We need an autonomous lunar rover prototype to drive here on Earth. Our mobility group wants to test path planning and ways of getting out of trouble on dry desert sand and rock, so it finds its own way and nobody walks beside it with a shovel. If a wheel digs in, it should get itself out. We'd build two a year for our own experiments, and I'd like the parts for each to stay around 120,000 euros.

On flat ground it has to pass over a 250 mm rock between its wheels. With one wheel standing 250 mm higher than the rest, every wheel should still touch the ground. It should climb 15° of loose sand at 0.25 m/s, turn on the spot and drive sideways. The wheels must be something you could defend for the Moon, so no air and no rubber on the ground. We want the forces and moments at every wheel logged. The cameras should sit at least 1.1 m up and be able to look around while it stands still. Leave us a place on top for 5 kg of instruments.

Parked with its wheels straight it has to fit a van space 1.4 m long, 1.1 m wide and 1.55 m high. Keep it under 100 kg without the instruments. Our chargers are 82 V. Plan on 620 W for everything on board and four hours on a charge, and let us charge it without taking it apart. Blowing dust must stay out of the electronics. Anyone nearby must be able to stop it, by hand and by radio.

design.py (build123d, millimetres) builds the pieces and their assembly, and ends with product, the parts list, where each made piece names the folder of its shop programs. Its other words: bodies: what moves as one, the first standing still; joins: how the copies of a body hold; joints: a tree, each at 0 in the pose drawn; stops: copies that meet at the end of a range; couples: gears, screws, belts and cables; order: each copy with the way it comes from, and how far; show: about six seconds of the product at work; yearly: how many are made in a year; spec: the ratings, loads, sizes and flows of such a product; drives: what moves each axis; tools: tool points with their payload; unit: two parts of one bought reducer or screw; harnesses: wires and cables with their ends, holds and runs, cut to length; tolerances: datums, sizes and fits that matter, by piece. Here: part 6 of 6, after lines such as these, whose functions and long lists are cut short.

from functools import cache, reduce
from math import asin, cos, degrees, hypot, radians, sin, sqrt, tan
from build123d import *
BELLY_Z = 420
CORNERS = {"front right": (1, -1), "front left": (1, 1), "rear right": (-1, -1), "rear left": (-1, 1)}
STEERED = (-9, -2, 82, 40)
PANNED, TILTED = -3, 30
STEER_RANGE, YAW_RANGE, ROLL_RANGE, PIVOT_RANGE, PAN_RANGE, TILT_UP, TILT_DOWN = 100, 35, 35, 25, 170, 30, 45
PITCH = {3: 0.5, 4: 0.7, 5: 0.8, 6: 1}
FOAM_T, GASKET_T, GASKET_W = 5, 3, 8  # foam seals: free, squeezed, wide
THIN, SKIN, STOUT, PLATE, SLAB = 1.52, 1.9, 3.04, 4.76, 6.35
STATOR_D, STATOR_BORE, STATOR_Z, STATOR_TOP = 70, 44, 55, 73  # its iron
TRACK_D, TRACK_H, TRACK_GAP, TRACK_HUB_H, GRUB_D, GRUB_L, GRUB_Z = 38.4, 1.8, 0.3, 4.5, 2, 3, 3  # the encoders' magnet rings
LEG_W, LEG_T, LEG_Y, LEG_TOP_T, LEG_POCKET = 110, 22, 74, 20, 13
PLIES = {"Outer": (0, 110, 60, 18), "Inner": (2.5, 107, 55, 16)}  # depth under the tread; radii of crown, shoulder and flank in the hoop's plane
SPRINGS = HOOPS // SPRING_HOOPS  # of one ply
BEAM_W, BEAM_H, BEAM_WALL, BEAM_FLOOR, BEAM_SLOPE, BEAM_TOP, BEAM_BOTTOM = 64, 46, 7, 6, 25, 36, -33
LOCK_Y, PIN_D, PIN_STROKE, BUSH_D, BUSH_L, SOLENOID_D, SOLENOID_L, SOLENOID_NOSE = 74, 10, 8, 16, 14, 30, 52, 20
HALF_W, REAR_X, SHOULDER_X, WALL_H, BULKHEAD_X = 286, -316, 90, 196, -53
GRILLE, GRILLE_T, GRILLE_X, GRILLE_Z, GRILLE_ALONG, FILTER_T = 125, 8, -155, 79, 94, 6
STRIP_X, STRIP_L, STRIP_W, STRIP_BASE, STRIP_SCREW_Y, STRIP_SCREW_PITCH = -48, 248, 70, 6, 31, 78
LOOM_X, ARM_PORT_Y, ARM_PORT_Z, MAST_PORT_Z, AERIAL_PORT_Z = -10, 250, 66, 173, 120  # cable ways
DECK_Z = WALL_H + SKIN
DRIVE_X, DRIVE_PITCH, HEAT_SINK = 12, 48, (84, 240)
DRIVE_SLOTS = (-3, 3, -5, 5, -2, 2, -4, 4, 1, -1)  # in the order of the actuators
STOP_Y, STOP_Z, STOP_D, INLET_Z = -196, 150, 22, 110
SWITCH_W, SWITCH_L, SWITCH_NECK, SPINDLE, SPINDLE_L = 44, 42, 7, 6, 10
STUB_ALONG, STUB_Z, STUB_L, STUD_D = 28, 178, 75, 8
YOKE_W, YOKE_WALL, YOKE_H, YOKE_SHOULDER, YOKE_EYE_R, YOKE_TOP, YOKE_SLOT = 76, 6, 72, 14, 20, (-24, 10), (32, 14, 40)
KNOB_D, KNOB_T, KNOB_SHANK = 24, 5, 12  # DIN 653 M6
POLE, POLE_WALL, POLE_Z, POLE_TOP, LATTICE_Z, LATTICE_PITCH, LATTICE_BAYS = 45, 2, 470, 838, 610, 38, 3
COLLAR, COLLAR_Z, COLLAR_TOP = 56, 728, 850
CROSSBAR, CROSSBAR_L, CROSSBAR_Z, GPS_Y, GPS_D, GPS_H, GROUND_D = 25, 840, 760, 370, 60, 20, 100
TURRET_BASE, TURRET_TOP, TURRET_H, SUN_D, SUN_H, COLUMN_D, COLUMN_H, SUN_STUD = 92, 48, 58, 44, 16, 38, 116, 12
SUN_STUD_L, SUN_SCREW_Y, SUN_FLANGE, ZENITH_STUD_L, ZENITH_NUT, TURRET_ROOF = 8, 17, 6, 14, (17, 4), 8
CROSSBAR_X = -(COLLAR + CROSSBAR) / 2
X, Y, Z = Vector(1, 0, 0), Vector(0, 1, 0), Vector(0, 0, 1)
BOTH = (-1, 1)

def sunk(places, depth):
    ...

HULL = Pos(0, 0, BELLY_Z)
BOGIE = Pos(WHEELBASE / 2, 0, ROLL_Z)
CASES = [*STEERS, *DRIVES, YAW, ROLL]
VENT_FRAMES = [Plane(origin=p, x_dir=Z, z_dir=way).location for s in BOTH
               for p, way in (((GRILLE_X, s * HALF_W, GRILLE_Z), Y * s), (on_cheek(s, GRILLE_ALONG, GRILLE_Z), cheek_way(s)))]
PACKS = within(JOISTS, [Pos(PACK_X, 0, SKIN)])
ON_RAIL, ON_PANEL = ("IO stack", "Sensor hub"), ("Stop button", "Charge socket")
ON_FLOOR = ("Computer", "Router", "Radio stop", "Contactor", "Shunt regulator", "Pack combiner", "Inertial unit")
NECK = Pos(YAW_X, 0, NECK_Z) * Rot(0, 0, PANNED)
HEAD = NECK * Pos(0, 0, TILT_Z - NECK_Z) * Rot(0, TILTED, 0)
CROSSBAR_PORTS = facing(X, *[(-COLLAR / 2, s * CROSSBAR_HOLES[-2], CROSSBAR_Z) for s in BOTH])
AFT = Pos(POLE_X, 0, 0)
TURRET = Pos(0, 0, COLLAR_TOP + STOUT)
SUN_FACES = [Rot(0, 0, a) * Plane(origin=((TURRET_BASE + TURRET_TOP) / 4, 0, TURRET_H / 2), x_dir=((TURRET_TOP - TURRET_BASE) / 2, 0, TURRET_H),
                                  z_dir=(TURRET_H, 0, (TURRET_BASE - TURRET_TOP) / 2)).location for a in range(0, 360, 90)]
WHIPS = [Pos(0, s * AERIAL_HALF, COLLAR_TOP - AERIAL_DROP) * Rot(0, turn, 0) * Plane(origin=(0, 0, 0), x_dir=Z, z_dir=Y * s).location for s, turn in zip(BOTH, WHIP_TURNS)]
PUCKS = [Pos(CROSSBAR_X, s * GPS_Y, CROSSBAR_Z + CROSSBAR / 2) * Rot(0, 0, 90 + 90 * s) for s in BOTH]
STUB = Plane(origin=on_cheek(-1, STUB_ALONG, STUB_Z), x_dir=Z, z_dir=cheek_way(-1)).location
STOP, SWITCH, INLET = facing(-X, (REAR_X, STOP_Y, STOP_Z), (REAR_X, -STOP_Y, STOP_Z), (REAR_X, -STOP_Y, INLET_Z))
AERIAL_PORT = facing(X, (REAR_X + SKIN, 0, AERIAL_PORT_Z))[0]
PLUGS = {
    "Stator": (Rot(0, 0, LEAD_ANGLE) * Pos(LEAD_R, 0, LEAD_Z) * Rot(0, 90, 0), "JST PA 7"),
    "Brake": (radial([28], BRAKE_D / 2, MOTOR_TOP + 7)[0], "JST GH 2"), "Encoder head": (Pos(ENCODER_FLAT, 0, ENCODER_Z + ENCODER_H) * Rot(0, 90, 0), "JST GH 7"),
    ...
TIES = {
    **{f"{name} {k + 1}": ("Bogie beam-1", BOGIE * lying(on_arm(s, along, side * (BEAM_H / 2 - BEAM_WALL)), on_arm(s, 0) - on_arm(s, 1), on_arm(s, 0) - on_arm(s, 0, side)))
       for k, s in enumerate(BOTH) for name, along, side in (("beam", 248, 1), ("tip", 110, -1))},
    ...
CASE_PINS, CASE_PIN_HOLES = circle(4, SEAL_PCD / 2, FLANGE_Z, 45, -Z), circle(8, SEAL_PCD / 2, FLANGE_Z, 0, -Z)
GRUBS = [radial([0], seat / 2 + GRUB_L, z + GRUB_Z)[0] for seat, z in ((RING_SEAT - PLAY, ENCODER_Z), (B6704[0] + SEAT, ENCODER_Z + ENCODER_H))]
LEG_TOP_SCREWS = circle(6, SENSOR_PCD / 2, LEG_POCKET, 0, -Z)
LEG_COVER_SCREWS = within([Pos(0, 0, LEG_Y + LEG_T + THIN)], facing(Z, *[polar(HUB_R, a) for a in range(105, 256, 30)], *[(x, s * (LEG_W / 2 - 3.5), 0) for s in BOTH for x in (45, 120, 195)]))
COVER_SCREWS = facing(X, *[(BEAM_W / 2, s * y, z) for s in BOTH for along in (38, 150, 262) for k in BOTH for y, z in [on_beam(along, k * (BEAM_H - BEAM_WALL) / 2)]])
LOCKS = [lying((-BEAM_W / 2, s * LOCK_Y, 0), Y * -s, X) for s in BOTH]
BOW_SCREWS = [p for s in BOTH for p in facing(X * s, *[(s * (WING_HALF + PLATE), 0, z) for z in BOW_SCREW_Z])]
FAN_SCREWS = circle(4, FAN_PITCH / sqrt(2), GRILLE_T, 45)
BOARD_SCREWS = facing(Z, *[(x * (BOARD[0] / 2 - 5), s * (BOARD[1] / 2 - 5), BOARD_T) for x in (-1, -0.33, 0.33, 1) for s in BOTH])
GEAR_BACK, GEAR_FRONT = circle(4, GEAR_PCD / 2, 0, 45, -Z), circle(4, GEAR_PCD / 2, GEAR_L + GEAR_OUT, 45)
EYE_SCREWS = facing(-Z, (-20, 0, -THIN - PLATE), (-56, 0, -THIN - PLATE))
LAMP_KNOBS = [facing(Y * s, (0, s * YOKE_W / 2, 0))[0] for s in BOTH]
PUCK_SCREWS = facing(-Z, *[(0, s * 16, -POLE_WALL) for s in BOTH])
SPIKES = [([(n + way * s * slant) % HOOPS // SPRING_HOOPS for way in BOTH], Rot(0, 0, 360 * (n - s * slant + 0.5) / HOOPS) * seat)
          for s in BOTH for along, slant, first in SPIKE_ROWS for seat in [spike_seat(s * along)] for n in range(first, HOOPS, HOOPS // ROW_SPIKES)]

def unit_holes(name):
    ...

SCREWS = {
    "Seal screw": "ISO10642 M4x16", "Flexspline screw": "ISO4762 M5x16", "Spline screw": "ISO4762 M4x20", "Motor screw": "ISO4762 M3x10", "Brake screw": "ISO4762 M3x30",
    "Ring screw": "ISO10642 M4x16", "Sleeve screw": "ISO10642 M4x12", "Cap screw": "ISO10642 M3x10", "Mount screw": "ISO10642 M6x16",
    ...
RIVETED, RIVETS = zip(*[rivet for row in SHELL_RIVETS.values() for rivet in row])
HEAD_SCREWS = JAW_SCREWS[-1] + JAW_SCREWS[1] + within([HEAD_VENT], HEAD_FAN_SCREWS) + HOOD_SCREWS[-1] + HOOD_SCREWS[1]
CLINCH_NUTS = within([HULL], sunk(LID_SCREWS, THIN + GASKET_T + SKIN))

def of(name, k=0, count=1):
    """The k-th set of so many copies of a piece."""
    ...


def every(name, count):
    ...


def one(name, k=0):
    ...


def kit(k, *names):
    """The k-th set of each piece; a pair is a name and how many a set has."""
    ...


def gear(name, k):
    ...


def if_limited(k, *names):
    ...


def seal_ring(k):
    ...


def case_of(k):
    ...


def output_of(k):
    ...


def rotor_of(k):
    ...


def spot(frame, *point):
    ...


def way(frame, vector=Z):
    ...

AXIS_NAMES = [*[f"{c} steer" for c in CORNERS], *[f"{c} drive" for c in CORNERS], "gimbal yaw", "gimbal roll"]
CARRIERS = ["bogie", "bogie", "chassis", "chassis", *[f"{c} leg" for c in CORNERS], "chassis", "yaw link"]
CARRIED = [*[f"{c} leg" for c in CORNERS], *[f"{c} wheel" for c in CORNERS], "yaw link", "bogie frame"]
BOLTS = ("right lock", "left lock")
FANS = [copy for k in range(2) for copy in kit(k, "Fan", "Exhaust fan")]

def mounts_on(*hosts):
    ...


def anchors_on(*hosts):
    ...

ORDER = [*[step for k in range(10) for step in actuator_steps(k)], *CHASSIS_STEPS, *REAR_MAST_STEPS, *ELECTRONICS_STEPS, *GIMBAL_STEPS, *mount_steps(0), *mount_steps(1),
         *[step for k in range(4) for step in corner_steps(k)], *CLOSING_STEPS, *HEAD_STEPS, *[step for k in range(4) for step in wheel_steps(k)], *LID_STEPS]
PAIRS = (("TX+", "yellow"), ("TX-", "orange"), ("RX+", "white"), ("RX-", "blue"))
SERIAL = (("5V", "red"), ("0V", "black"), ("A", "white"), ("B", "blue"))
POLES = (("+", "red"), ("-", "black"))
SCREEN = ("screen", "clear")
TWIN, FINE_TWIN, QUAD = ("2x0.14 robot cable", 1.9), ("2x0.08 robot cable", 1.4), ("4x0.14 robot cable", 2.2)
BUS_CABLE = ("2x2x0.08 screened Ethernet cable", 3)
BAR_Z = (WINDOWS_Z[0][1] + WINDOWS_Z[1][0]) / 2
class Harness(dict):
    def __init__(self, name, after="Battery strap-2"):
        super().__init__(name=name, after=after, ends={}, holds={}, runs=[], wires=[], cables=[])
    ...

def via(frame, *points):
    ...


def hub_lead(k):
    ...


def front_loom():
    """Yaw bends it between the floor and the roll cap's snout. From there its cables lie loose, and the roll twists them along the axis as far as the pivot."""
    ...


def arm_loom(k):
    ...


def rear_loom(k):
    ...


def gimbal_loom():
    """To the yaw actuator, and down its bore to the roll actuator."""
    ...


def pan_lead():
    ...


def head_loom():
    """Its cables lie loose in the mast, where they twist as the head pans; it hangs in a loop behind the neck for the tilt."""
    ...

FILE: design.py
def mast_loom():
    """From the computer aft between the packs: to the router, the inertial unit and, with the aerials' cables, up the rear mast."""
    h = Harness("Mast loom")
    root = h.hold("root", HULL, (34, 62, 134), X)
    for port in ("lan", "imu", "sun"):
        h.run(root, h.plug(port, "Computer", port))
    deck = h.run(root, h.tied("deck", 6.6, after="@deck"), spot(HULL, BULKHEAD_X, 22, 160), cover="braid")
    tail = h.run(deck, h.hold("tail", HULL, (REAR_X + 34, 0, AERIAL_PORT_Z), X), cover="braid")
    imu = h.run(h.run(tail, h.tied("tail 90", 2.2)), h.plug("inertial", "Inertial unit", "data"), *via(HULL, (-290, 180, 80)))
    h.pairs("imu", imu, "imu", *SERIAL)
    router = h.run(h.run(tail, h.tied("tail -90", 7), cover="braid"), h.hold("router", HULL, (-270, -186, 98), X), cover="braid")
    h.cable("Cat6 slim", 3.8, "lan", h.run(router, h.plug("router lan", "Router", "lan")))
    port = h.run(tail, h.hold("port", HULL * AERIAL_PORT, (0, 0, -SKIN), Z, by="Mast grommet-1"), cover="braid")
    cross = h.run(port, h.hold("cross", AFT, (2, 0, CROSSBAR_Z - 30), Z), *via(AFT, (-6, 9, 588)), cover="braid")
    top = h.run(cross, h.hold("top", AFT, (0, 0, POLE_TOP - 24), Z))
    for k, s in enumerate(BOTH):
        way_out = via(AFT, (-POLE / 2, s * 3, CROSSBAR_Z + 2), (CROSSBAR_X, s * 16, CROSSBAR_Z + 6), (CROSSBAR_X - 4, s * 210, CROSSBAR_Z))
        outlet = h.run(cross, h.hold(f"outlet {k + 1}", AFT * CROSSBAR_PORTS[k], (0, 0, -POLE_WALL / 2), Z, by=one("Crossbar grommet", k)), *way_out)
        tie = h.run(outlet, h.hold(f"crossbar {k + 1}", AFT, (CROSSBAR_X, s * 305, CROSSBAR_Z + CROSSBAR / 2 + 1), Y, tie="Crossbar-1"), spot(AFT, 6 - COLLAR / 2, s * 262, CROSSBAR_Z + 16))
        ends = (h.run(tie, h.socket(f"gnss {k + 1}", "GNSS antenna", k, AFT * PUCKS[k])),
                h.run(top, h.socket(f"rod {k + 1}", "Rod antenna", k, AFT * WHIPS[k]), spot(AFT, 0, s * 22, (POLE_TOP + COLLAR_TOP) / 2)))
        for n, end in enumerate(ends):
            h.cable("coax RG178", 1.8, h.run(router, h.plug(f"aerial {2 * n + k}", "Router", f"aerial {2 * n + k}")), end)
    turret = h.run(top, h.hold("turret", AFT * TURRET, (0, 0, 2), Z))
    eyes = [h.run(turret, h.socket(f"sun {k + 1}", "Sun sensor", k, AFT * TURRET * face)) for k, face in enumerate(SUN_FACES)]
    bow = via(AFT, *[(-2, y, (POLE_TOP + COLLAR_TOP) / 2) for y in (-22, -36)]) + via(AFT * TURRET, (-36, -68, -6), (-36, -62, 60), (-24, -48, 124))
    eyes.append(h.run(top, h.socket("zenith", "Zenith sensor", 0, AFT * TURRET * Pos(0, 0, TURRET_H)), *bow, cover="sleeve"))
    for before, eye in zip(["sun", *eyes], eyes):
        h.pins[before] = 0  # a daisy chain
        h.wire(before, eye, "AWG30 PTFE", 0.1, "sun", *SERIAL)
    return h


def pack_leads():
    """From the top of each pack along the rear wall to the combiner."""
    h = Harness("Pack leads")
    right, left = h.tied("packs -90", 9.2), h.tied("packs 124", 11)
    h.run(h.run(right, h.tied("packs 30", 9.2), cover="braid"), left, cover="braid")
    fork = h.run(left, h.hold("fork", HULL, (-290, 172, 84), Vector(1, 1, -2)), cover="braid")
    for k, tie in enumerate((right, left)):
        pack, inlet = h.socket(f"pack {k + 1}", "Battery pack", k, HULL * PACKS[k]), h.plug(f"in {k + 1}", "Pack combiner", f"pack {k + 1}")
        h.wire(h.run(tie, pack, spot(HULL * PACKS[k], -100, -34, 172)), h.run(fork, inlet), "AWG12 silicone", 15, pack, *reversed(POLES))
    return h


def charge_lead():
    h = Harness("Charge lead")
    inlet = h.end("inlet", "Charge socket-1", "ferrule", HULL * INLET, (0, 0, -34), -Z, pitch=8)
    h.wire(inlet, h.run(inlet, h.plug("charge", "Pack combiner", "charge")), "AWG16 silicone", 6, "charge", *reversed(POLES))
    return h


def switch_lead():
    """From the combiner to the board; its plus goes by way of the main switch."""
    h = Harness("Switch lead")
    fork = h.hold("fork", HULL, (-236, 178, 92), X)
    out = h.run(fork, h.plug("out", "Pack combiner", "out"))
    main = h.run(fork, h.end("main", "Main switch-1", "ferrule", HULL * SWITCH, (0, 0, -SKIN - SWITCH_L), -Z, pitch=14))
    wall = h.run(h.run(fork, h.tied("switch 130", 9.2), spot(HULL, -296, 172, 54), cover="braid"), h.tied("switch 40", 9.2), cover="braid")
    board = h.run(wall, h.board("J1"), *via(HULL, (-280, 6, 50), (-196, 2, 74)), cover="braid")
    h.feed(board, [1], out, "AWG12 silicone", 15)
    h.wire(out, main, "AWG12 silicone", 15, "packs", POLES[0])
    h.feed(board, [2], main, "AWG12 silicone", 15)
    return h


def drive_supply(k):
    h, s = Harness(f"Drive supply {k + 1}"), BOTH[k]
    last, points = h.board(f"J{k + 4}"), via(HULL, (BULKHEAD_X - 8, s * 26, 92))
    for n in range(1, 6):
        y = s * n * DRIVE_PITCH
        if n in (3, 5):
            last = h.run(last, h.laced(y - s * 42, 1, 7 - n / 2), cover="braid")
        if n < 5:
            last, points = h.run(last, h.hold(f"fork {n}", HULL, (BULKHEAD_X + 8, y - s * 10, BAR_Z - 3), Y), *points, cover="braid"), []
        drive = h.run(last, h.plug(f"drive {n}", "Servo drive", "supply", DRIVE_SLOTS.index(s * n)), cover="braid")
        load = 1.7 if n == 1 else 1  # the gimbal's drives stand innermost
        for pin, size, amps in ((2 * n - 1, "AWG20", load), (2 * n, "AWG22", 0.3), (2 * n + 9, "AWG20", load + 0.3), (2 * n + 10, "AWG22", 0.02)):
            h.feed(f"J{k + 4}", [pin], drive, f"{size} PTFE", amps)
    return h


def stop_loop():
    h = Harness("Stop loop")
    root = h.hold("root", HULL, (-92, 8, 104), X)
    for ref in ("J2", "J3", "J7", "J8"):
        h.run(root, h.board(ref), cover="braid")
    left = h.run(h.run(root, h.laced(112, -1, 9.8), cover="braid"), h.hold("left", HULL, (-72, 186, 118), Y), cover="braid")
    right = h.run(h.run(root, h.laced(-112, -1, 6), cover="braid"), h.hold("right", HULL, (-64, -180, 122), Y), cover="braid")
    h.feed("J3", (1, 2), h.run(left, h.plug("poles", "Contactor", "poles"), cover="braid"), "AWG12 silicone", 12)
    coil = h.run(left, h.plug("coil", "Contactor", "coil"), *via(HULL, (-120, 208, 124)), cover="sleeve")
    button = h.run(right, h.end("button", "Stop button-1", "ferrule", HULL * STOP, (0, 0, -34), -Z, pitch=4), cover="sleeve")
    relay = h.run(right, h.hold("relay", HULL, (44, -196, 104), Vector(1, 0, -1)), spot(HULL, BULKHEAD_X + 6, -204, 138), cover="sleeve")
    radio = h.run(relay, h.plug("radio", "Radio stop", "loop"), cover="sleeve")
    h.feed("J8", (1, 2), h.run(relay, h.plug("precharge", "Radio stop", "precharge"), cover="sleeve"), "AWG22 PTFE", 0.4)
    h.feed("J2", (1, 2), h.run(right, h.plug("shunt", "Shunt regulator", "bus"), cover="sleeve"), "AWG18 silicone", 3)
    for pin, amps in enumerate((2.8, 2.3, 0.25, 0.3), 1):
        h.feed("J7", [pin], radio, "AWG22 PTFE", amps)
    h.wire(radio, button, "AWG22 PTFE", 0.05, "stop", ("11", "grey"), ("12", "grey"), ("21", "white"), ("22", "white"))
    h.wire(radio, coil, "AWG22 PTFE", 0.2, "contactor", ("A1", "brown"), ("A2", "black"), ("21", "green"), ("22", "green"))
    return h


def auxiliary_supply():
    h = Harness("Auxiliary supply")
    root = h.run(h.board("J6"), h.hold("root", HULL, (-26, -14, 160), X), *via(HULL, (-186, -26, 70), (-150, -12, 104), (-100, -14, 140)), cover="braid")
    units = h.run(root, h.hold("units", HULL, (84, -4, 156), X), cover="braid")
    for unit, pins, amps in (("Computer", (3, 13), 4), ("IO stack", (8, 18, 2, 12, 10, 20), 2.3), ("Sensor hub", (9, 19), 0.5)):
        h.feed("J6", pins, h.run(units, h.plug(unit, unit, "supply"), cover="sleeve"), "AWG20 PTFE", amps)
    for k, s in enumerate(BOTH):
        last = root
        for y in (80, 190):
            last = h.run(last, h.tied(f"top {s * y}", 4), cover="braid")
        fork = h.run(last, h.hold(f"fork {k + 1}", HULL, (-44, s * 222, 172), Y), cover="braid")
        for n in (2 * k, 2 * k + 1):
            points = [] if n % 2 else via(HULL, (BULKHEAD_X - 8, s * 234, 154))
            fan = h.housing(f"fan {n + 1}", FANS[n], PLUGS["Fan"][1], HULL * VENT_FRAMES[n] * PLUGS["Fan"][0])
            h.feed("J6", (4 + n, 14 + n), h.run(fork, fan, *points, cover="twisted"), "AWG26 PTFE", 0.2)
        if s < 0:
            h.feed("J6", (1, 11), h.run(fork, h.plug("Router", "Router", "supply"), *via(HULL, (BULKHEAD_X - 8, -226, 150)), cover="twisted"), "AWG22 PTFE", 0.7)
    return h


def field_bus():
    """One cable from each unit to the next."""
    chain = [("Computer", 0), *[("Servo drive", DRIVE_SLOTS.index(slot)) for slot in sorted(DRIVE_SLOTS, reverse=True)], ("IO stack", 0), ("Sensor hub", 0)]
    for n, ((a, j), (b, k)) in enumerate(zip(chain, chain[1:]), 1):
        h = Harness(f"Bus link {n}")
        start = h.plug("out", a, "bus" if a == "Computer" else "out", j)
        h.cores(start, h.run(start, h.plug("in", b, "in", k)), BUS_CABLE, 0.02, f"bus {n}", *PAIRS, SCREEN)
        yield h


def status_lead():
    h = Harness("Status lead")
    radio = h.plug("radio", "Radio stop", "status")
    h.cores(radio, h.run(radio, h.plug("io", "IO stack", "stop"), spot(HULL, 68, -120, 88)), TWIN, 0.02, "relay", ("READY", "white"), ("STATUS", "blue"))
    return h


def stop_aerial():
    h = Harness("Stop aerial")
    radio = h.plug("radio", "Radio stop", "aerial")
    h.cable("coax RG178", 1.8, radio, h.run(radio, h.socket("antenna", "Stop antenna", 0, HULL * STUB, "Rod antenna")))
    return h


HARNESSES = [pack_leads(), charge_lead(), switch_lead(), drive_supply(0), drive_supply(1), stop_loop(), auxiliary_supply(), *field_bus(), status_lead(), stop_aerial(), mast_loom(),
             gimbal_loom(), front_loom(), arm_loom(0), arm_loom(1), rear_loom(2), rear_loom(3), *map(hub_lead, range(4)), pan_lead(), head_loom()]


# ======== Product
def made(material, finish, *names):
    return {name: {"folder": name.lower().replace(" ", "_"), "material": material, "finish": finish} for name in names}


def bought(what, finish, material="aluminium 6061-T6", **grams):
    return {name.replace("_", " "): {"bought": what, "finish": finish, "material": material, "grams": mass} for name, mass in grams.items()}


def threads(places, d, length, pitch=None, male=False):
    return [{"male": male, "d": d, "pitch": pitch or PITCH[d], "from": spot(p, 0, 0, 0), "to": spot(p, 0, 0, -length)} for p in places]


def pressed(holder, *copies):
    return [[copy, holder, "press"] for copy in copies]


def actuator_joins(k):
    shaft, flange, tube = kit(k, "Motor shaft", "Output flange", "Cable tube")
    return [[tube, flange, "glue"], [*kit(k, "Stator", "Motor housing"), "glue"], [one("Rotor", k), shaft, "glue"], [one("Circlip", k), shaft, "snap"],
            *pressed(flange, *kit(k, "Output bearing inner", ("Flexspline dowel", 2)), *if_limited(k, ("Output dowel", 2))),
            *pressed(one("Gear housing", k), *if_limited(k, ("Case pin", len(CASE_PINS)))), *pressed(seal_ring(k), one("Lip seal", k)),
            *pressed(shaft, *kit(k, ("Motor bearing inner", 2), ("Key", 2))), *pressed(one("Bearing plate", k), one("Motor bearing outer", 2 * k)), *pressed(tube, one("Tube bearing inner", k))]


def corner_joins(k):
    return [*pressed(one("Sensor adapter", k), one("Sensor dowel", 2 * k + 1)), *pressed(one("Sensor foot", k), one("Sensor dowel", 2 * k)),
            *pressed(*kit(k, "Leg top", ("Leg dowel", 2), "Lead bush")), [*kit(k, "Port plug", "Leg cover"), "snap"], [*kit(k, "Sleeve stopper", "Hub sleeve"), "snap"]]


def tyre_joins(k):
    """The spikes are riveted through both plies. The rim screws squeeze the springs' loops between disc and bead ring."""
    return [[spike, of(f"{ply} tyre spring", k, SPRINGS)[n], "stake"] for spike, (springs, place) in zip(of("Spike", k, len(SPIKES)), SPIKES) for ply, n in zip(PLIES, springs)]


def hinge(name, on, moves, frame, axis=Z, **more):
    return {"name": name, "type": "hinge", "on": on, "moves": moves, "at": spot(frame, 0, 0, 0), "axis": way(frame, axis), **more}


WHITE, BLACK, GREY, BRIGHT, STEEL = "#f1f3f6 paint", "#1c1d20 paint", "#6d7078 paint", "aluminium", "bearing steel 100Cr6"
DYED, HARD, AMBER = "#1c1d20 anodised", "#75726b anodised", "#d99a3c anodised"
A5052, A6061, A7075 = "aluminium 5052-H32", "aluminium 6061-T6", "aluminium 7075-T6"
PIECES = {
    **made(A5052, WHITE, "Floor", "Right wall", "Left wall", "Rear wall", "Deck", "Lid", "Rear arm", "Arm side", "Arm floor", "Belly guard", "Skid plate", "Bogie cover", "Head floor", "Head hood", "Frame bow"),
    **made(A5052, BRIGHT, "Bulkhead", "Floor beam", "Deck beam", "Right lid pan", "Left lid pan", "Mast box", "Ground plane", "Backing plate"),
    **made(A5052, DYED, "Leg cover", "Pocket cover", "Tilt bracket", "Antenna bar"),
    **made(A5052, GREY, "Box panel"),
    **made(A6061, WHITE, "Nose plate", "Arm rib", "Bogie beam", "Head end", "Rear mast"),
    **made(A6061, BRIGHT, "Magnet holder", "Cable tube", "Bearing plate", "Motor housing", "End plate", "Sensor adapter", "Outer disc", "Inner disc", "Bead ring", "Wheel spacer", "Hub cap", "Heat sink plate",
           "Cleat", "Mast plate", "Mast socket", "Camera bar"),
    **made(A6061, DYED, "Leg top", "Leg", "Hub sleeve", "Mast tube", "Mast top", "Neck", "Crossbar"),
    **made(A6061, HARD, "Seal ring"),
    **made(A6061, AMBER, "Sensor foot"),
    **made(A7075, BRIGHT, "Clamp disc"),
    **made(A7075, HARD, "Gear housing", "Output flange", "Stop ring"),
    **made(A7075, WHITE, "Actuator mount", "Roll mount", "Arm tip"),
    **made(A7075, DYED, "Frame plate", "Frame post"),
    **made("stainless steel 420", "stainless steel", "Motor shaft", "Pivot shaft", "Lock bush", "Bearing shim"),
    **made("spring steel", "blackened steel", "Inner tyre spring", "Outer tyre spring"),
    **made("mild steel S235", "zinc steel", "Spike"),
    **made("PA12", "#26272b plastic", "Cap", "Front cap", "Roll cap", "Deck strip", "Grille", "Battery tray", "Board cover", "Sun turret"),
    **made("PA12", "white plastic", "Mast collar", "Lamp yoke"),
    **made("foam", "#b3a291 plastic", "Filter", "Head filter", "Strip filter"),
    **made("foam", "black rubber", "Lid gasket", "Head seal", "Face gasket"),
    **made("rubber EPDM", "black rubber", "Stop pad"),
    **made("FR4", "green", "Power board"),
    **{name: {"bought": size, "finish": "blackened steel" if name in ("Ring screw", "Cap screw", "Fan screw", "Seal screw", "Flexspline screw", "Spline screw", "Motor screw", "Bar screw", "Strip screw") else "zinc steel"}
       for name, size in SCREWS.items()},
    "Rivet": {"bought": "RIVET 3.2x3.8", "finish": BRIGHT, "material": A5052}, "Rail rivet": {"bought": "RIVET 3.2x2.9", "finish": BRIGHT, "material": A5052},
    "Clinch nut": {"bought": "CLINCH M4"}, "Standoff": {"bought": "STANDOFF M3x10"}, "Mast nut": {"bought": "ISO7040 M5"}, "Stop pin": {"bought": "ISO2338 10x20"},
    "Pivot magnet": {"bought": "MAGNET 6x3"},  # magnetised across its diameter
    "Set screw": {"bought": "ISO4026 M2x3"},
    **bought("hardened dowel pin ISO 8734 6 x 14", "steel", STEEL, **dict.fromkeys(("Output dowel", "Mount dowel", "Sensor dowel", "Leg dowel", "Case pin"), 3)),
    **bought("hardened dowel pin ISO 8734 4 x 14", "steel", STEEL, Flexspline_dowel=1.4, Post_dowel=1.4),
    **bought("circlip DIN 471 28 x 1.5", "blackened steel", "spring steel", Circlip=3),
    **bought("sealed ball bearing 6806-2RS C3, 30 x 42 x 7", "steel", STEEL, Motor_bearing_inner=11, Motor_bearing_outer=15),
    **bought("sealed ball bearing 6704-2RS, 20 x 27 x 4", "steel", STEEL, Tube_bearing_inner=2.5, Tube_bearing_outer=3.5),
    "Front pivot bearing inner": {"bought": "BEARING 6005"}, "Front pivot bearing outer": {"bought": "BEARING 6005"},
    **bought("sealed ball bearing 6008-2RS, 40 x 68 x 15", "steel", STEEL, Rear_pivot_bearing_inner=80, Rear_pivot_bearing_outer=110),
    **bought("duplex angular contact ball bearing 71811 DB, 55 x 72 x 18", "steel", STEEL, Output_bearing_inner=75, Output_bearing_outer=90),
    **bought("spring-loaded PTFE lip seal 60 x 68 x 4", "white plastic", "PTFE", Lip_seal=5),
    **bought("strain wave reducer set, size 25, 50:1, hollow, 127 N m peak", "steel", STEEL, Flexspline=90, Circular_spline=170, Wave_generator=160),
    **bought("strain wave reducer set, size 25, 160:1, hollow, 229 N m peak", "steel", STEEL, Gimbal_flexspline=90, Gimbal_circular_spline=170, Gimbal_wave_generator=160),
    **bought("frameless brushless motor 70 x 28, 82 V, 1.25 N m at 2.1 A, 4 N m peak, with PT1000 and socket", "copper", "electrical steel M270-35A", Stator=255, Rotor=85),
    **bought("spring-applied hollow brake 24 V 4 W, 1.5 N m", "blackened steel", "steel C45", Brake=150, Brake_disc=45),
    **bought("read head of a dual absolute magnetic ring encoder 5 V, 2 x 19 bit, BiSS-C", "#1f6b3a plastic", "PBT-GF30", Encoder_head=32),
    **bought("encoder magnet ring 38.4 on a hub, bore 27", "steel", "stainless steel 430", Input_encoder_ring=14),
    **bought("encoder magnet ring 38.4 on a hub, bore 20", "steel", "stainless steel 430", Output_encoder_ring=16),
    **bought("six-axis force-torque sensor 24 V, 4000 N, 250 N m, EtherCAT P", AMBER, Force_sensor=380),
    **bought("solenoid bolt 30 x 52, 24 V 1.5 W holding (3 A for 0.3 s to pull), conical pole, spring-extended, hardened pin 10 mm with wiper, stroke 8, with position contact",
             "zinc steel", "steel C45", Lock_solenoid=230, Lock_pin=34),
    **bought("on-axis absolute magnetic encoder 5 V, 14 bit, SSI", BLACK, Pivot_encoder=50),
    **bought("hollow rotary gear motor 24 V 15 W, brushed, self-locking worm, output encoder, 5 N m", BLACK, Head_gearmotor=400, Head_gearmotor_output=90),
    **bought("lithium-ion battery pack 20S5P, 82 V, 17.2 Ah, with 20 A fuse, protection board, thermistor and handles", "#2a4d8f plastic", "PC-ABS V0", Battery_pack=5400),
    **bought("polyester webbing strap 25 x 800 with cam buckle", "black plastic", "fabric", Battery_strap=45),
    **bought("EtherCAT servo drive 100 V 10 A, with brake output, PT1000 input and torque-off input", "#b08d2e paint", Servo_drive=110),
    **bought("compact x86 computer 19 V 65 W", GREY, Computer=650),
    **bought("EtherCAT coupler 24 V with input, output, SSI, solenoid and DC motor terminals, and a second feed for motors and solenoids", "#d9d9d2 plastic", "PC V0", IO_stack=480),
    **bought("four-port EtherCAT P junction 24 V", "#d9d9d2 plastic", "PC V0", Sensor_hub=190),
    **bought("wireless router 12 V 8 W with two-antenna GNSS receiver", GREY, Router=240),
    **bought("radio stop receiver 24 V with two-channel safety relay: four sequenced force-guided contacts, 110 V DC, contactor feedback, enable input and status output", "yellow plastic", "ABS", Radio_stop=80),
    **bought("sealed DC contactor 50 A, coil 24 V 4 W with diode, and mirror contact", "black plastic", "PBT-GF30 V0", Contactor=190),
    **bought("shunt regulator, clamps at 88 V, with 30 ohm braking resistor on its base", GREY, Shunt_regulator=170),
    **bought("two-pack combiner 100 V 40 A, ideal diodes, with a charge input fused at 8 A", BLACK, Pack_combiner=150),
    **bought("inertial measurement unit 5 V", "red paint", Inertial_unit=25),
    **bought("latching emergency stop button 22 mm, two normally closed contacts, screw terminals", "red plastic", "PA6-GF30", Stop_button=45),
    **bought("rotary battery isolator switch, 22 mm mounting, 110 V DC 32 A, shrouded screw terminals", "black plastic", "PA6-GF30", Main_switch=110),
    **bought("push-on bar knob for a 6 mm square spindle", "black plastic", "PA6-GF30", Switch_knob=10),
    **bought("panel charge socket 22 mm, two poles, 125 V DC 10 A, screw terminals, with dust cap", "black plastic", "PA6-GF30", Charge_socket=30),
    **bought("panel nut M22 x 1", "black plastic", "PA6-GF30", Button_nut=2),
    **bought("axial fan 120 x 25, 24 V 4 W, with M4 inserts", "black plastic", "PBT-GF30", Fan=140),
    **bought("reverse-flow axial fan 120 x 25, 24 V 2 W, with M4 inserts", "black plastic", "PBT-GF30", Exhaust_fan=140),
    **bought("axial fan 60 x 16, 24 V 2 W", "black plastic", "PBT-GF30", Head_fan=30),
    **bought("global-shutter stereo camera with lens, USB 5 V 3 W", BLACK, Camera=180),
    **bought("solid-state lidar 12 V 9 W, Ethernet", BLACK, Lidar=520),
    **bought("LED flood lamp 24 V 15 W", WHITE, Lamp=160),
    **bought("knurled thumb screw DIN 653 M6 x 12", "stainless steel", "stainless steel 303", Lamp_knob=20),
    **bought("GNSS patch antenna 60 mm", "#3c4046 plastic", "ASA", GNSS_antenna=100),
    **bought("hinged rod antenna 2.4 GHz, bulkhead stud", "black plastic", "ASA", Rod_antenna=40),
    **bought("right-angle antenna 900 MHz, bulkhead stud", "black plastic", "ASA", Stop_antenna=12),
    **bought("bulkhead nut M8 x 0.75", "brass", "brass C360", Antenna_nut=1.5),
    **bought("two-axis sun sensor 5 V, RS-485", BLACK, Sun_sensor=35),
    **bought("fisheye sun sensor 5 V on a stalk with an M12 x 1 stud, RS-485", BLACK, Zenith_sensor=130),
    **bought("thin nut M12 x 1", "brass", "brass C360", Zenith_nut=5),
    **bought("top-hat rail 35 x 7.5 x 180", "zinc steel", "galvanised steel DX51D", DIN_rail=62),
    **bought("wing screw M4 x 5 with a shoulder 7 x 4.5", "stainless steel", "stainless steel 304", Wing_screw=6),
    **bought("rubber blanking plug 50 x 22", "#c0302c plastic", "silicone", Port_plug=8),
    **bought("closed rubber grommet 24 x 2.5", "black rubber", "rubber EPDM", Sleeve_stopper=2),
    **bought("split rubber grommet 8.5 x 22 x 1.9", "black rubber", "rubber EPDM", Grommet=3),
    **bought("split rubber grommet 12 x 22 x 1.9", "black rubber", "rubber EPDM", Loom_grommet=2),
    **bought("split rubber cable bush 12 x 18 x 8", "black rubber", "rubber EPDM", Snout_cable_bush=1.5),
    **bought("split rubber grommet 10.5 x 22 x 1.5", "black rubber", "rubber EPDM", Head_grommet=2),
    **bought("split rubber grommet 5.5 x 22 x 3.9", "black rubber", "rubber EPDM", Mast_grommet=4),
    **bought("split rubber grommet 2.5 x 10 x 1.5", "black rubber", "rubber EPDM", Cover_grommet=1),
    **bought("split rubber grommet 5 x 10 x 3", "black rubber", "rubber EPDM", Pan_grommet=1),
    **bought("split rubber grommet 24 x 28 x 8", "black rubber", "rubber EPDM", Nose_grommet=3),
    **bought("split rubber grommet 2.5 x 11 x 2", "black rubber", "rubber EPDM", Crossbar_grommet=1),
    **bought("split rubber cable bush 2.5 x 8.5 x 13", "black rubber", "rubber EPDM", Lead_bush=0.8),
    **bought("parallel key DIN 6885 A 2 x 2 x 8", "steel", "steel C45", Key=0.25),
    **bought("split rubber cable bush 8.5 x 22 x 5", "black rubber", "rubber EPDM", Pivot_cable_bush=2),
    **bought("split rubber cable bush 10.5 x 20 x 8", "black rubber", "rubber EPDM", Neck_cable_bush=2),
    **bought("thermal gap pad 33 x 40 x 1.25, 5 W/mK", "#7d8fa8 plastic", "silicone", Thermal_pad=4),
    **bought("self-adhesive cable tie mount 9.5 x 9.5", "black plastic", "PA6", Tie_mount=0.2),
    **bought("screw-fixed cable tie anchor 16 x 8 for M3, heat-stabilised", "black plastic", "PA6", Tie_anchor=0.3),
}
for piece in ("Circlip", "Inner tyre spring", "Outer tyre spring"):
    PIECES[piece]["flexible"] = True
PIECES["Spike"]["set"] = True

for piece, listed in {
    "Force sensor": threads(sunk(LEG_TOP_SCREWS, -LEG_POCKET), 5, 10), **{name: threads(sunk(FAN_SCREWS, GRILLE_T + SKIN), 4, 12) for name in ("Fan", "Exhaust fan")},
    "Head gearmotor": threads(GEAR_BACK, 4, 10), "Head gearmotor output": threads(GEAR_FRONT, 4, 10),
    "Lamp": threads(sunk(LAMP_KNOBS, YOKE_WALL), 6, 8), "Lamp knob": threads([Pos()], 6, KNOB_SHANK, male=True),
    "Zenith sensor": threads([Pos()], SUN_STUD, ZENITH_STUD_L, 1, True), "Zenith nut": threads([Pos(0, 0, ZENITH_NUT[1])], SUN_STUD, ZENITH_NUT[1], 1),
    "GNSS antenna": threads(sunk(PUCK_SCREWS, POLE_WALL + THIN), 4, 11), "Wing screw": threads([Pos(0, 0, -THIN - GASKET_T)], 4, 5, male=True),
    "Lock solenoid": threads([Pos(0, 0, BEAM_FLOOR)], SOLENOID_NOSE, BEAM_FLOOR, 1, True), **{name: threads([Pos()], STOP_D, 12, 1, True) for name in ON_PANEL},
    "Main switch": threads([Pos(0, 0, SWITCH_NECK)], STOP_D, SWITCH_NECK + SKIN, 1, True),
    **{name: threads([grub], GRUB_D, GRUB_L, 0.4) for name, grub in zip(("Input encoder ring", "Output encoder ring"), GRUBS)},
    "Button nut": threads([Pos(0, 0, 5)], STOP_D, 5, 1), "Antenna nut": threads([Pos(0, 0, 3)], STUD_D, 3, 0.75),
    **{name: threads(sunk(EYE_SCREWS, THIN + PLATE), 3, 8) for name in ("Camera", "Lidar")},
    **{name: threads(unit_holes(name), 3, 8) for name in ("Servo drive", *ON_FLOOR)},
    **{name: threads([Pos()], STUD_D, 10, 0.75, True) for name in ("Rod antenna", "Stop antenna")},
}.items():
    PIECES[piece]["threads"] = listed

# The wall that each grommet's lips snap over
GROMMET_WALLS = {"Rear wall-1": every("Grommet", 2), "Rear mast-1": ["Mast grommet-1"], "Floor-1": ["Loom grommet-1"], "Nose plate-1": ["Nose grommet-1"], "Bogie cover-1": ["Cover grommet-1"],
                 "Head floor-1": ["Head grommet-1", *every("Cover grommet", 3)[1:]], "Mast tube-1": ["Pan grommet-1"], "Crossbar-1": every("Crossbar grommet", 2)}
BODIES = {
    "chassis": ["Floor-1"],
    "yaw link": [*output_of(8), "Roll mount-1", *of("Mount screw", 3, 6), *case_of(9), *kit(5, ("Ring screw", 7), ("Cap screw", 2)), "Roll cap-1", "Snout cable bush-1"],
    "bogie frame": output_of(9) + kit(0, "Frame plate", "Frame post", ("Post dowel", 2), "Stop pad", ("Frame screw", 6), ("Bar screw", 4), ("Lock bush", 2), ("Stop pin", 2),
                                      "Rear pivot bearing outer", "Front pivot bearing outer", "Pivot encoder", ("Encoder screw", 2), "Frame bow", ("Bow screw", len(BOW_SCREWS))),
    "bogie": kit(0, "Bogie beam", "Bogie cover", ("Cover screw", len(COVER_SCREWS)), "Cover grommet", "Pivot shaft", ("Pivot cable bush", 2), "Pivot magnet", "Rear pivot bearing inner", "Front pivot bearing inner", ("Lock solenoid", 2),
                 "Magnet holder", ("Arm tip", 2), ("Tip screw", 8), ("Ring screw", 14), ("Front cap", 2), ("Cap screw", 4)) + every("Wall screw", 14)[8:] + case_of(0) + case_of(1),
    **{f"{name} pin": of("Lock pin", k) for k, name in enumerate(BOLTS)},
    **{CARRIED[k]: output_of(k) + case_of(4 + k) + kit(k, "Sensor adapter", ("Adapter screw", 6), "Force sensor", ("Sensor screw", 6), "Sensor foot", "Leg top", ("Leg top screw", 6), "Leg", "Leg cover",
                                                       "Port plug", ("Leg screw", 4), ("Hub screw", 6), "Hub sleeve", ("Sleeve screw", 6), ("Sensor dowel", 2), ("Leg dowel", 2),
                                                       ("Leg cover screw", len(LEG_COVER_SCREWS)), "Pocket cover", ("Pocket screw", 4), "Lead bush", "Sleeve stopper") for k in range(4)},
    **{CARRIED[4 + k]: output_of(4 + k) + kit(k, ("Inner tyre spring", SPRINGS), ("Outer tyre spring", SPRINGS), ("Spike", len(SPIKES)), "Outer disc", "Inner disc", ("Bead ring", 2),
                                              ("Wheel spacer", 6), ("Rim screw", 12), ("Wheel screw", 6), "Hub cap", ("Hub cap screw", 3)) for k in range(4)},
    **{f"{name} rotor": rotor_of(k) for k, name in enumerate(AXIS_NAMES)},
    "neck": ["Head gearmotor output-1", "Neck-1", "Neck cable bush-1", *every("Neck screw", 8), "Head gearmotor-2"],
    "head": ["Head gearmotor output-2", "Inertial unit-2", *every("Cover grommet", 3)[1:],
             *kit(0, "Tilt bracket", ("Tilt screw", 8), "Head floor", "Camera bar", ("Camera", 2), "Lidar", ("Optic screw", 8), ("Head end", 2), "Head fan", ("Head filter", 2), "Head seal", "Face gasket",
                  "Head hood", "Head grommet", ("Head screw", len(HEAD_SCREWS)), ("Lamp yoke", 2), ("Lamp", 2), ("Lamp screw", 8), ("Lamp knob", 4))],
}
RANGES = [*[{"range": [-STEER_RANGE - a, STEER_RANGE - a]} for a in STEERED], *[{}] * 4, {"range": [-YAW_RANGE, YAW_RANGE]}, {"range": [-ROLL_RANGE, ROLL_RANGE]}]
SENSES = [*[Z] * 4, *[Z * -y for x, y in CORNERS.values()], Z, -Z]
RATIOS = [50] * 8 + [160] * 2
# The motors run at 780 rpm, the steering's at 500. Wheels and steering are set to 0.7 and 2.2 N m, through 75% (50:1). The gimbal has the full 1.25 N m through 70% (160:1), and its reducer's peak.
# Roll holds a lifted wheel (about 130 N m) within its rating, or on its brake; breaking it free of the ground takes 185 N m for some seconds.
RATINGS = [*[(26, 82, 60)] * 4, *[(26, 82, 94)] * 4, *[(140, 229, 29)] * 2]


def steering(*angles):
    return {name: angle - drawn for name, angle, drawn in zip(AXIS_NAMES, angles, STEERED)}


def driving(angle):
    return dict.fromkeys(AXIS_NAMES[4:8], angle)


product = {
    "name": "Autonomous lunar rover prototype",
    "yearly": 2,
    "pieces": PIECES,
    "bodies": {name: [*copies, *mounts_on(*copies), *anchors_on(*copies)] for name, copies in BODIES.items()},
    "joins": [*[join for k in range(10) for join in actuator_joins(k)], *[join for k in range(4) for join in corner_joins(k) + tyre_joins(k)],
              *[join for k, holder in enumerate(("Arm rib-1", "Arm rib-2", "Nose plate-1")) for join in pressed(holder, *of("Mount dowel", k, 2))],
              *[[*kit(k, *pair), "weld"] for k in range(2) for pair in (("Rear arm", "Arm side"), ("Rear arm", "Arm floor"), ("Arm side", "Arm floor"))],
              *[[one("Rivet", k), sheet, "stake"] for k, sheet in enumerate(RIVETED)], *[[copy, "DIN rail-1", "stake"] for copy in every("Rail rivet", 2)],
              *[[copy, "Floor-1", "press"] for copy in every("Standoff", len(BOARD_SCREWS))],
              *pressed("Deck-1", *every("Clinch nut", len(CLINCH_NUTS))),
              *[[*kit(k, "Head filter", "Head end"), "glue"] for k in range(2)], *[[*kit(k, "Filter", "Grille"), "glue"] for k in range(4)],
              ["Right lid pan-1", "Lid-1", "glue"], ["Left lid pan-1", "Lid-2", "glue"], ["Head seal-1", "Head floor-1", "glue"], ["Face gasket-1", "Head hood-1", "glue"],
              *[[copy, wall, "snap"] for wall, copies in GROMMET_WALLS.items() for copy in copies],
              ["Board cover-1", "Power board-1", "snap"], ["Switch knob-1", "Main switch-1", "press"], ["Snout cable bush-1", "Roll cap-1", "press"],
              *[[copy, "Deck-1", "glue"] for copy in every("Lid gasket", 2)], *[[copy, "DIN rail-1", "snap"] for copy in kit(0, *ON_RAIL)],
              *[[copy, "Frame plate-1", "press"] for copy in kit(0, ("Lock bush", 2), ("Stop pin", 2), ("Post dowel", 2))], *[[copy, "Floor-1", "glue"] for copy in every("Thermal pad", 3)],
              *[[copy, "Pivot shaft-1", "press"] for copy in ("Bogie beam-1", "Rear pivot bearing inner-1", "Front pivot bearing inner-1")],
              *[[one("Tie mount", k), host, "glue"] for k, (host, place) in enumerate(TIES.values())],
              *pressed("Pivot shaft-1", *every("Pivot cable bush", 2)), ["Neck cable bush-1", "Neck-1", "press"], ["Rear pivot bearing outer-1", "Frame plate-1", "glue"],
              ["Magnet holder-1", "Pivot shaft-1", "glue"], ["Pivot magnet-1", "Magnet holder-1", "glue"], ["Stop pad-1", "Frame plate-1", "glue"],
              ["Mast tube-1", "Mast socket-1", "glue"], ["Box panel-1", "Mast box-1", "glue"]],
    "joints": [*[hinge(AXIS_NAMES[k], CARRIERS[k], CARRIED[k], CASES[k], SENSES[k], **RANGES[k]) for k in (8, 9)],
               hinge("free pivot", "bogie frame", "bogie", BOGIE, X, range=[-PIVOT_RANGE, PIVOT_RANGE], after=dict.fromkeys(BOLTS, PIN_STROKE), holds_by=["Lock pin-1", "Lock bush-1"]),
               *[{"name": name, "type": "slide", "on": "bogie", "moves": f"{name} pin", "at": spot(BOGIE * place, 0, 0, 0), "axis": [1, 0, 0], "range": [0, PIN_STROKE]} for name, place in zip(BOLTS, LOCKS)],
               *[hinge(AXIS_NAMES[k], CARRIERS[k], CARRIED[k], CASES[k], SENSES[k], **RANGES[k]) for k in range(8)],
               *[hinge(f"{name} rotor", CARRIERS[k], f"{name} rotor", CASES[k] * Pos(0, 0, STATOR_Z), SENSES[k]) for k, name in enumerate(AXIS_NAMES)],
               hinge("head pan", "chassis", "neck", NECK, range=[-PAN_RANGE - PANNED, PAN_RANGE - PANNED]),
               hinge("head tilt", "neck", "head", HEAD, Y, range=[-TILT_UP - TILTED, TILT_DOWN - TILTED])],
    # Each pin meets an end of its groove; the second pin shares the load.
    # The driven axes' ranges are the controller's; the stop rings' dogs meet the ends of their recesses two degrees beyond.
    "stops": [{"joint": "free pivot", "at": s * PIVOT_RANGE, "between": ["Bogie beam-1", "Stop pin-1"]} for s in BOTH],
    "couples": [{"follows": f"{name} rotor", "drive": name, "ratio": -RATIOS[k], "between": [gear("Wave generator", k), gear("Flexspline", k)], "unit": True} for k, name in enumerate(AXIS_NAMES)],
    "drives": [*[{"joint": name, "by": kit(k, "Stator", "Rotor"), "rated": RATINGS[k][0], "peak": RATINGS[k][1], "speed": RATINGS[k][2], "brake": True} for k, name in enumerate(AXIS_NAMES)],
               *[{"joint": name, "by": kit(k, "Head gearmotor", "Head gearmotor output"), "rated": 5, "peak": 10, "speed": 25} for k, name in enumerate(("head pan", "head tilt"))],
               *[{"joint": name, "by": kit(k, "Lock solenoid", "Lock pin"), "rated": 10, "peak": 20, "speed": 100} for k, name in enumerate(BOLTS)]],
    "tools": [{"on": "Deck-1", "at": [STRIP_X, 0, BELLY_Z + DECK_Z], "payload_kg": 5}],
    "tolerances": {"together": [["Stop ring", "Gear housing"], ["Actuator mount", "Nose plate"]]},
    "harnesses": HARNESSES,
    "order": ORDER,
    "show": [{"move": {**steering(0, 0, 0, 0), "head tilt": -25, "head pan": 35}, "seconds": 1.5},
             {"move": {**driving(140), "head pan": 0, "head tilt": 0}, "seconds": 1.5},
             {"move": {"gimbal yaw": 30, **driving(260), **dict.fromkeys(BOLTS, PIN_STROKE)}, "seconds": 1.5},
             {"move": {"gimbal roll": 20, "free pivot": -20}, "seconds": 1},
             {"move": {"gimbal roll": 0, "free pivot": 0}, "seconds": 1},
             {"move": {"gimbal yaw": 0, **steering(47, -47, -47, 47), **driving(360), **dict.fromkeys(BOLTS, 0)}, "seconds": 1.5}],
    "spec": {"grams": 80000, "volts": 82, "watts": 620, "run_hours": 4},
}
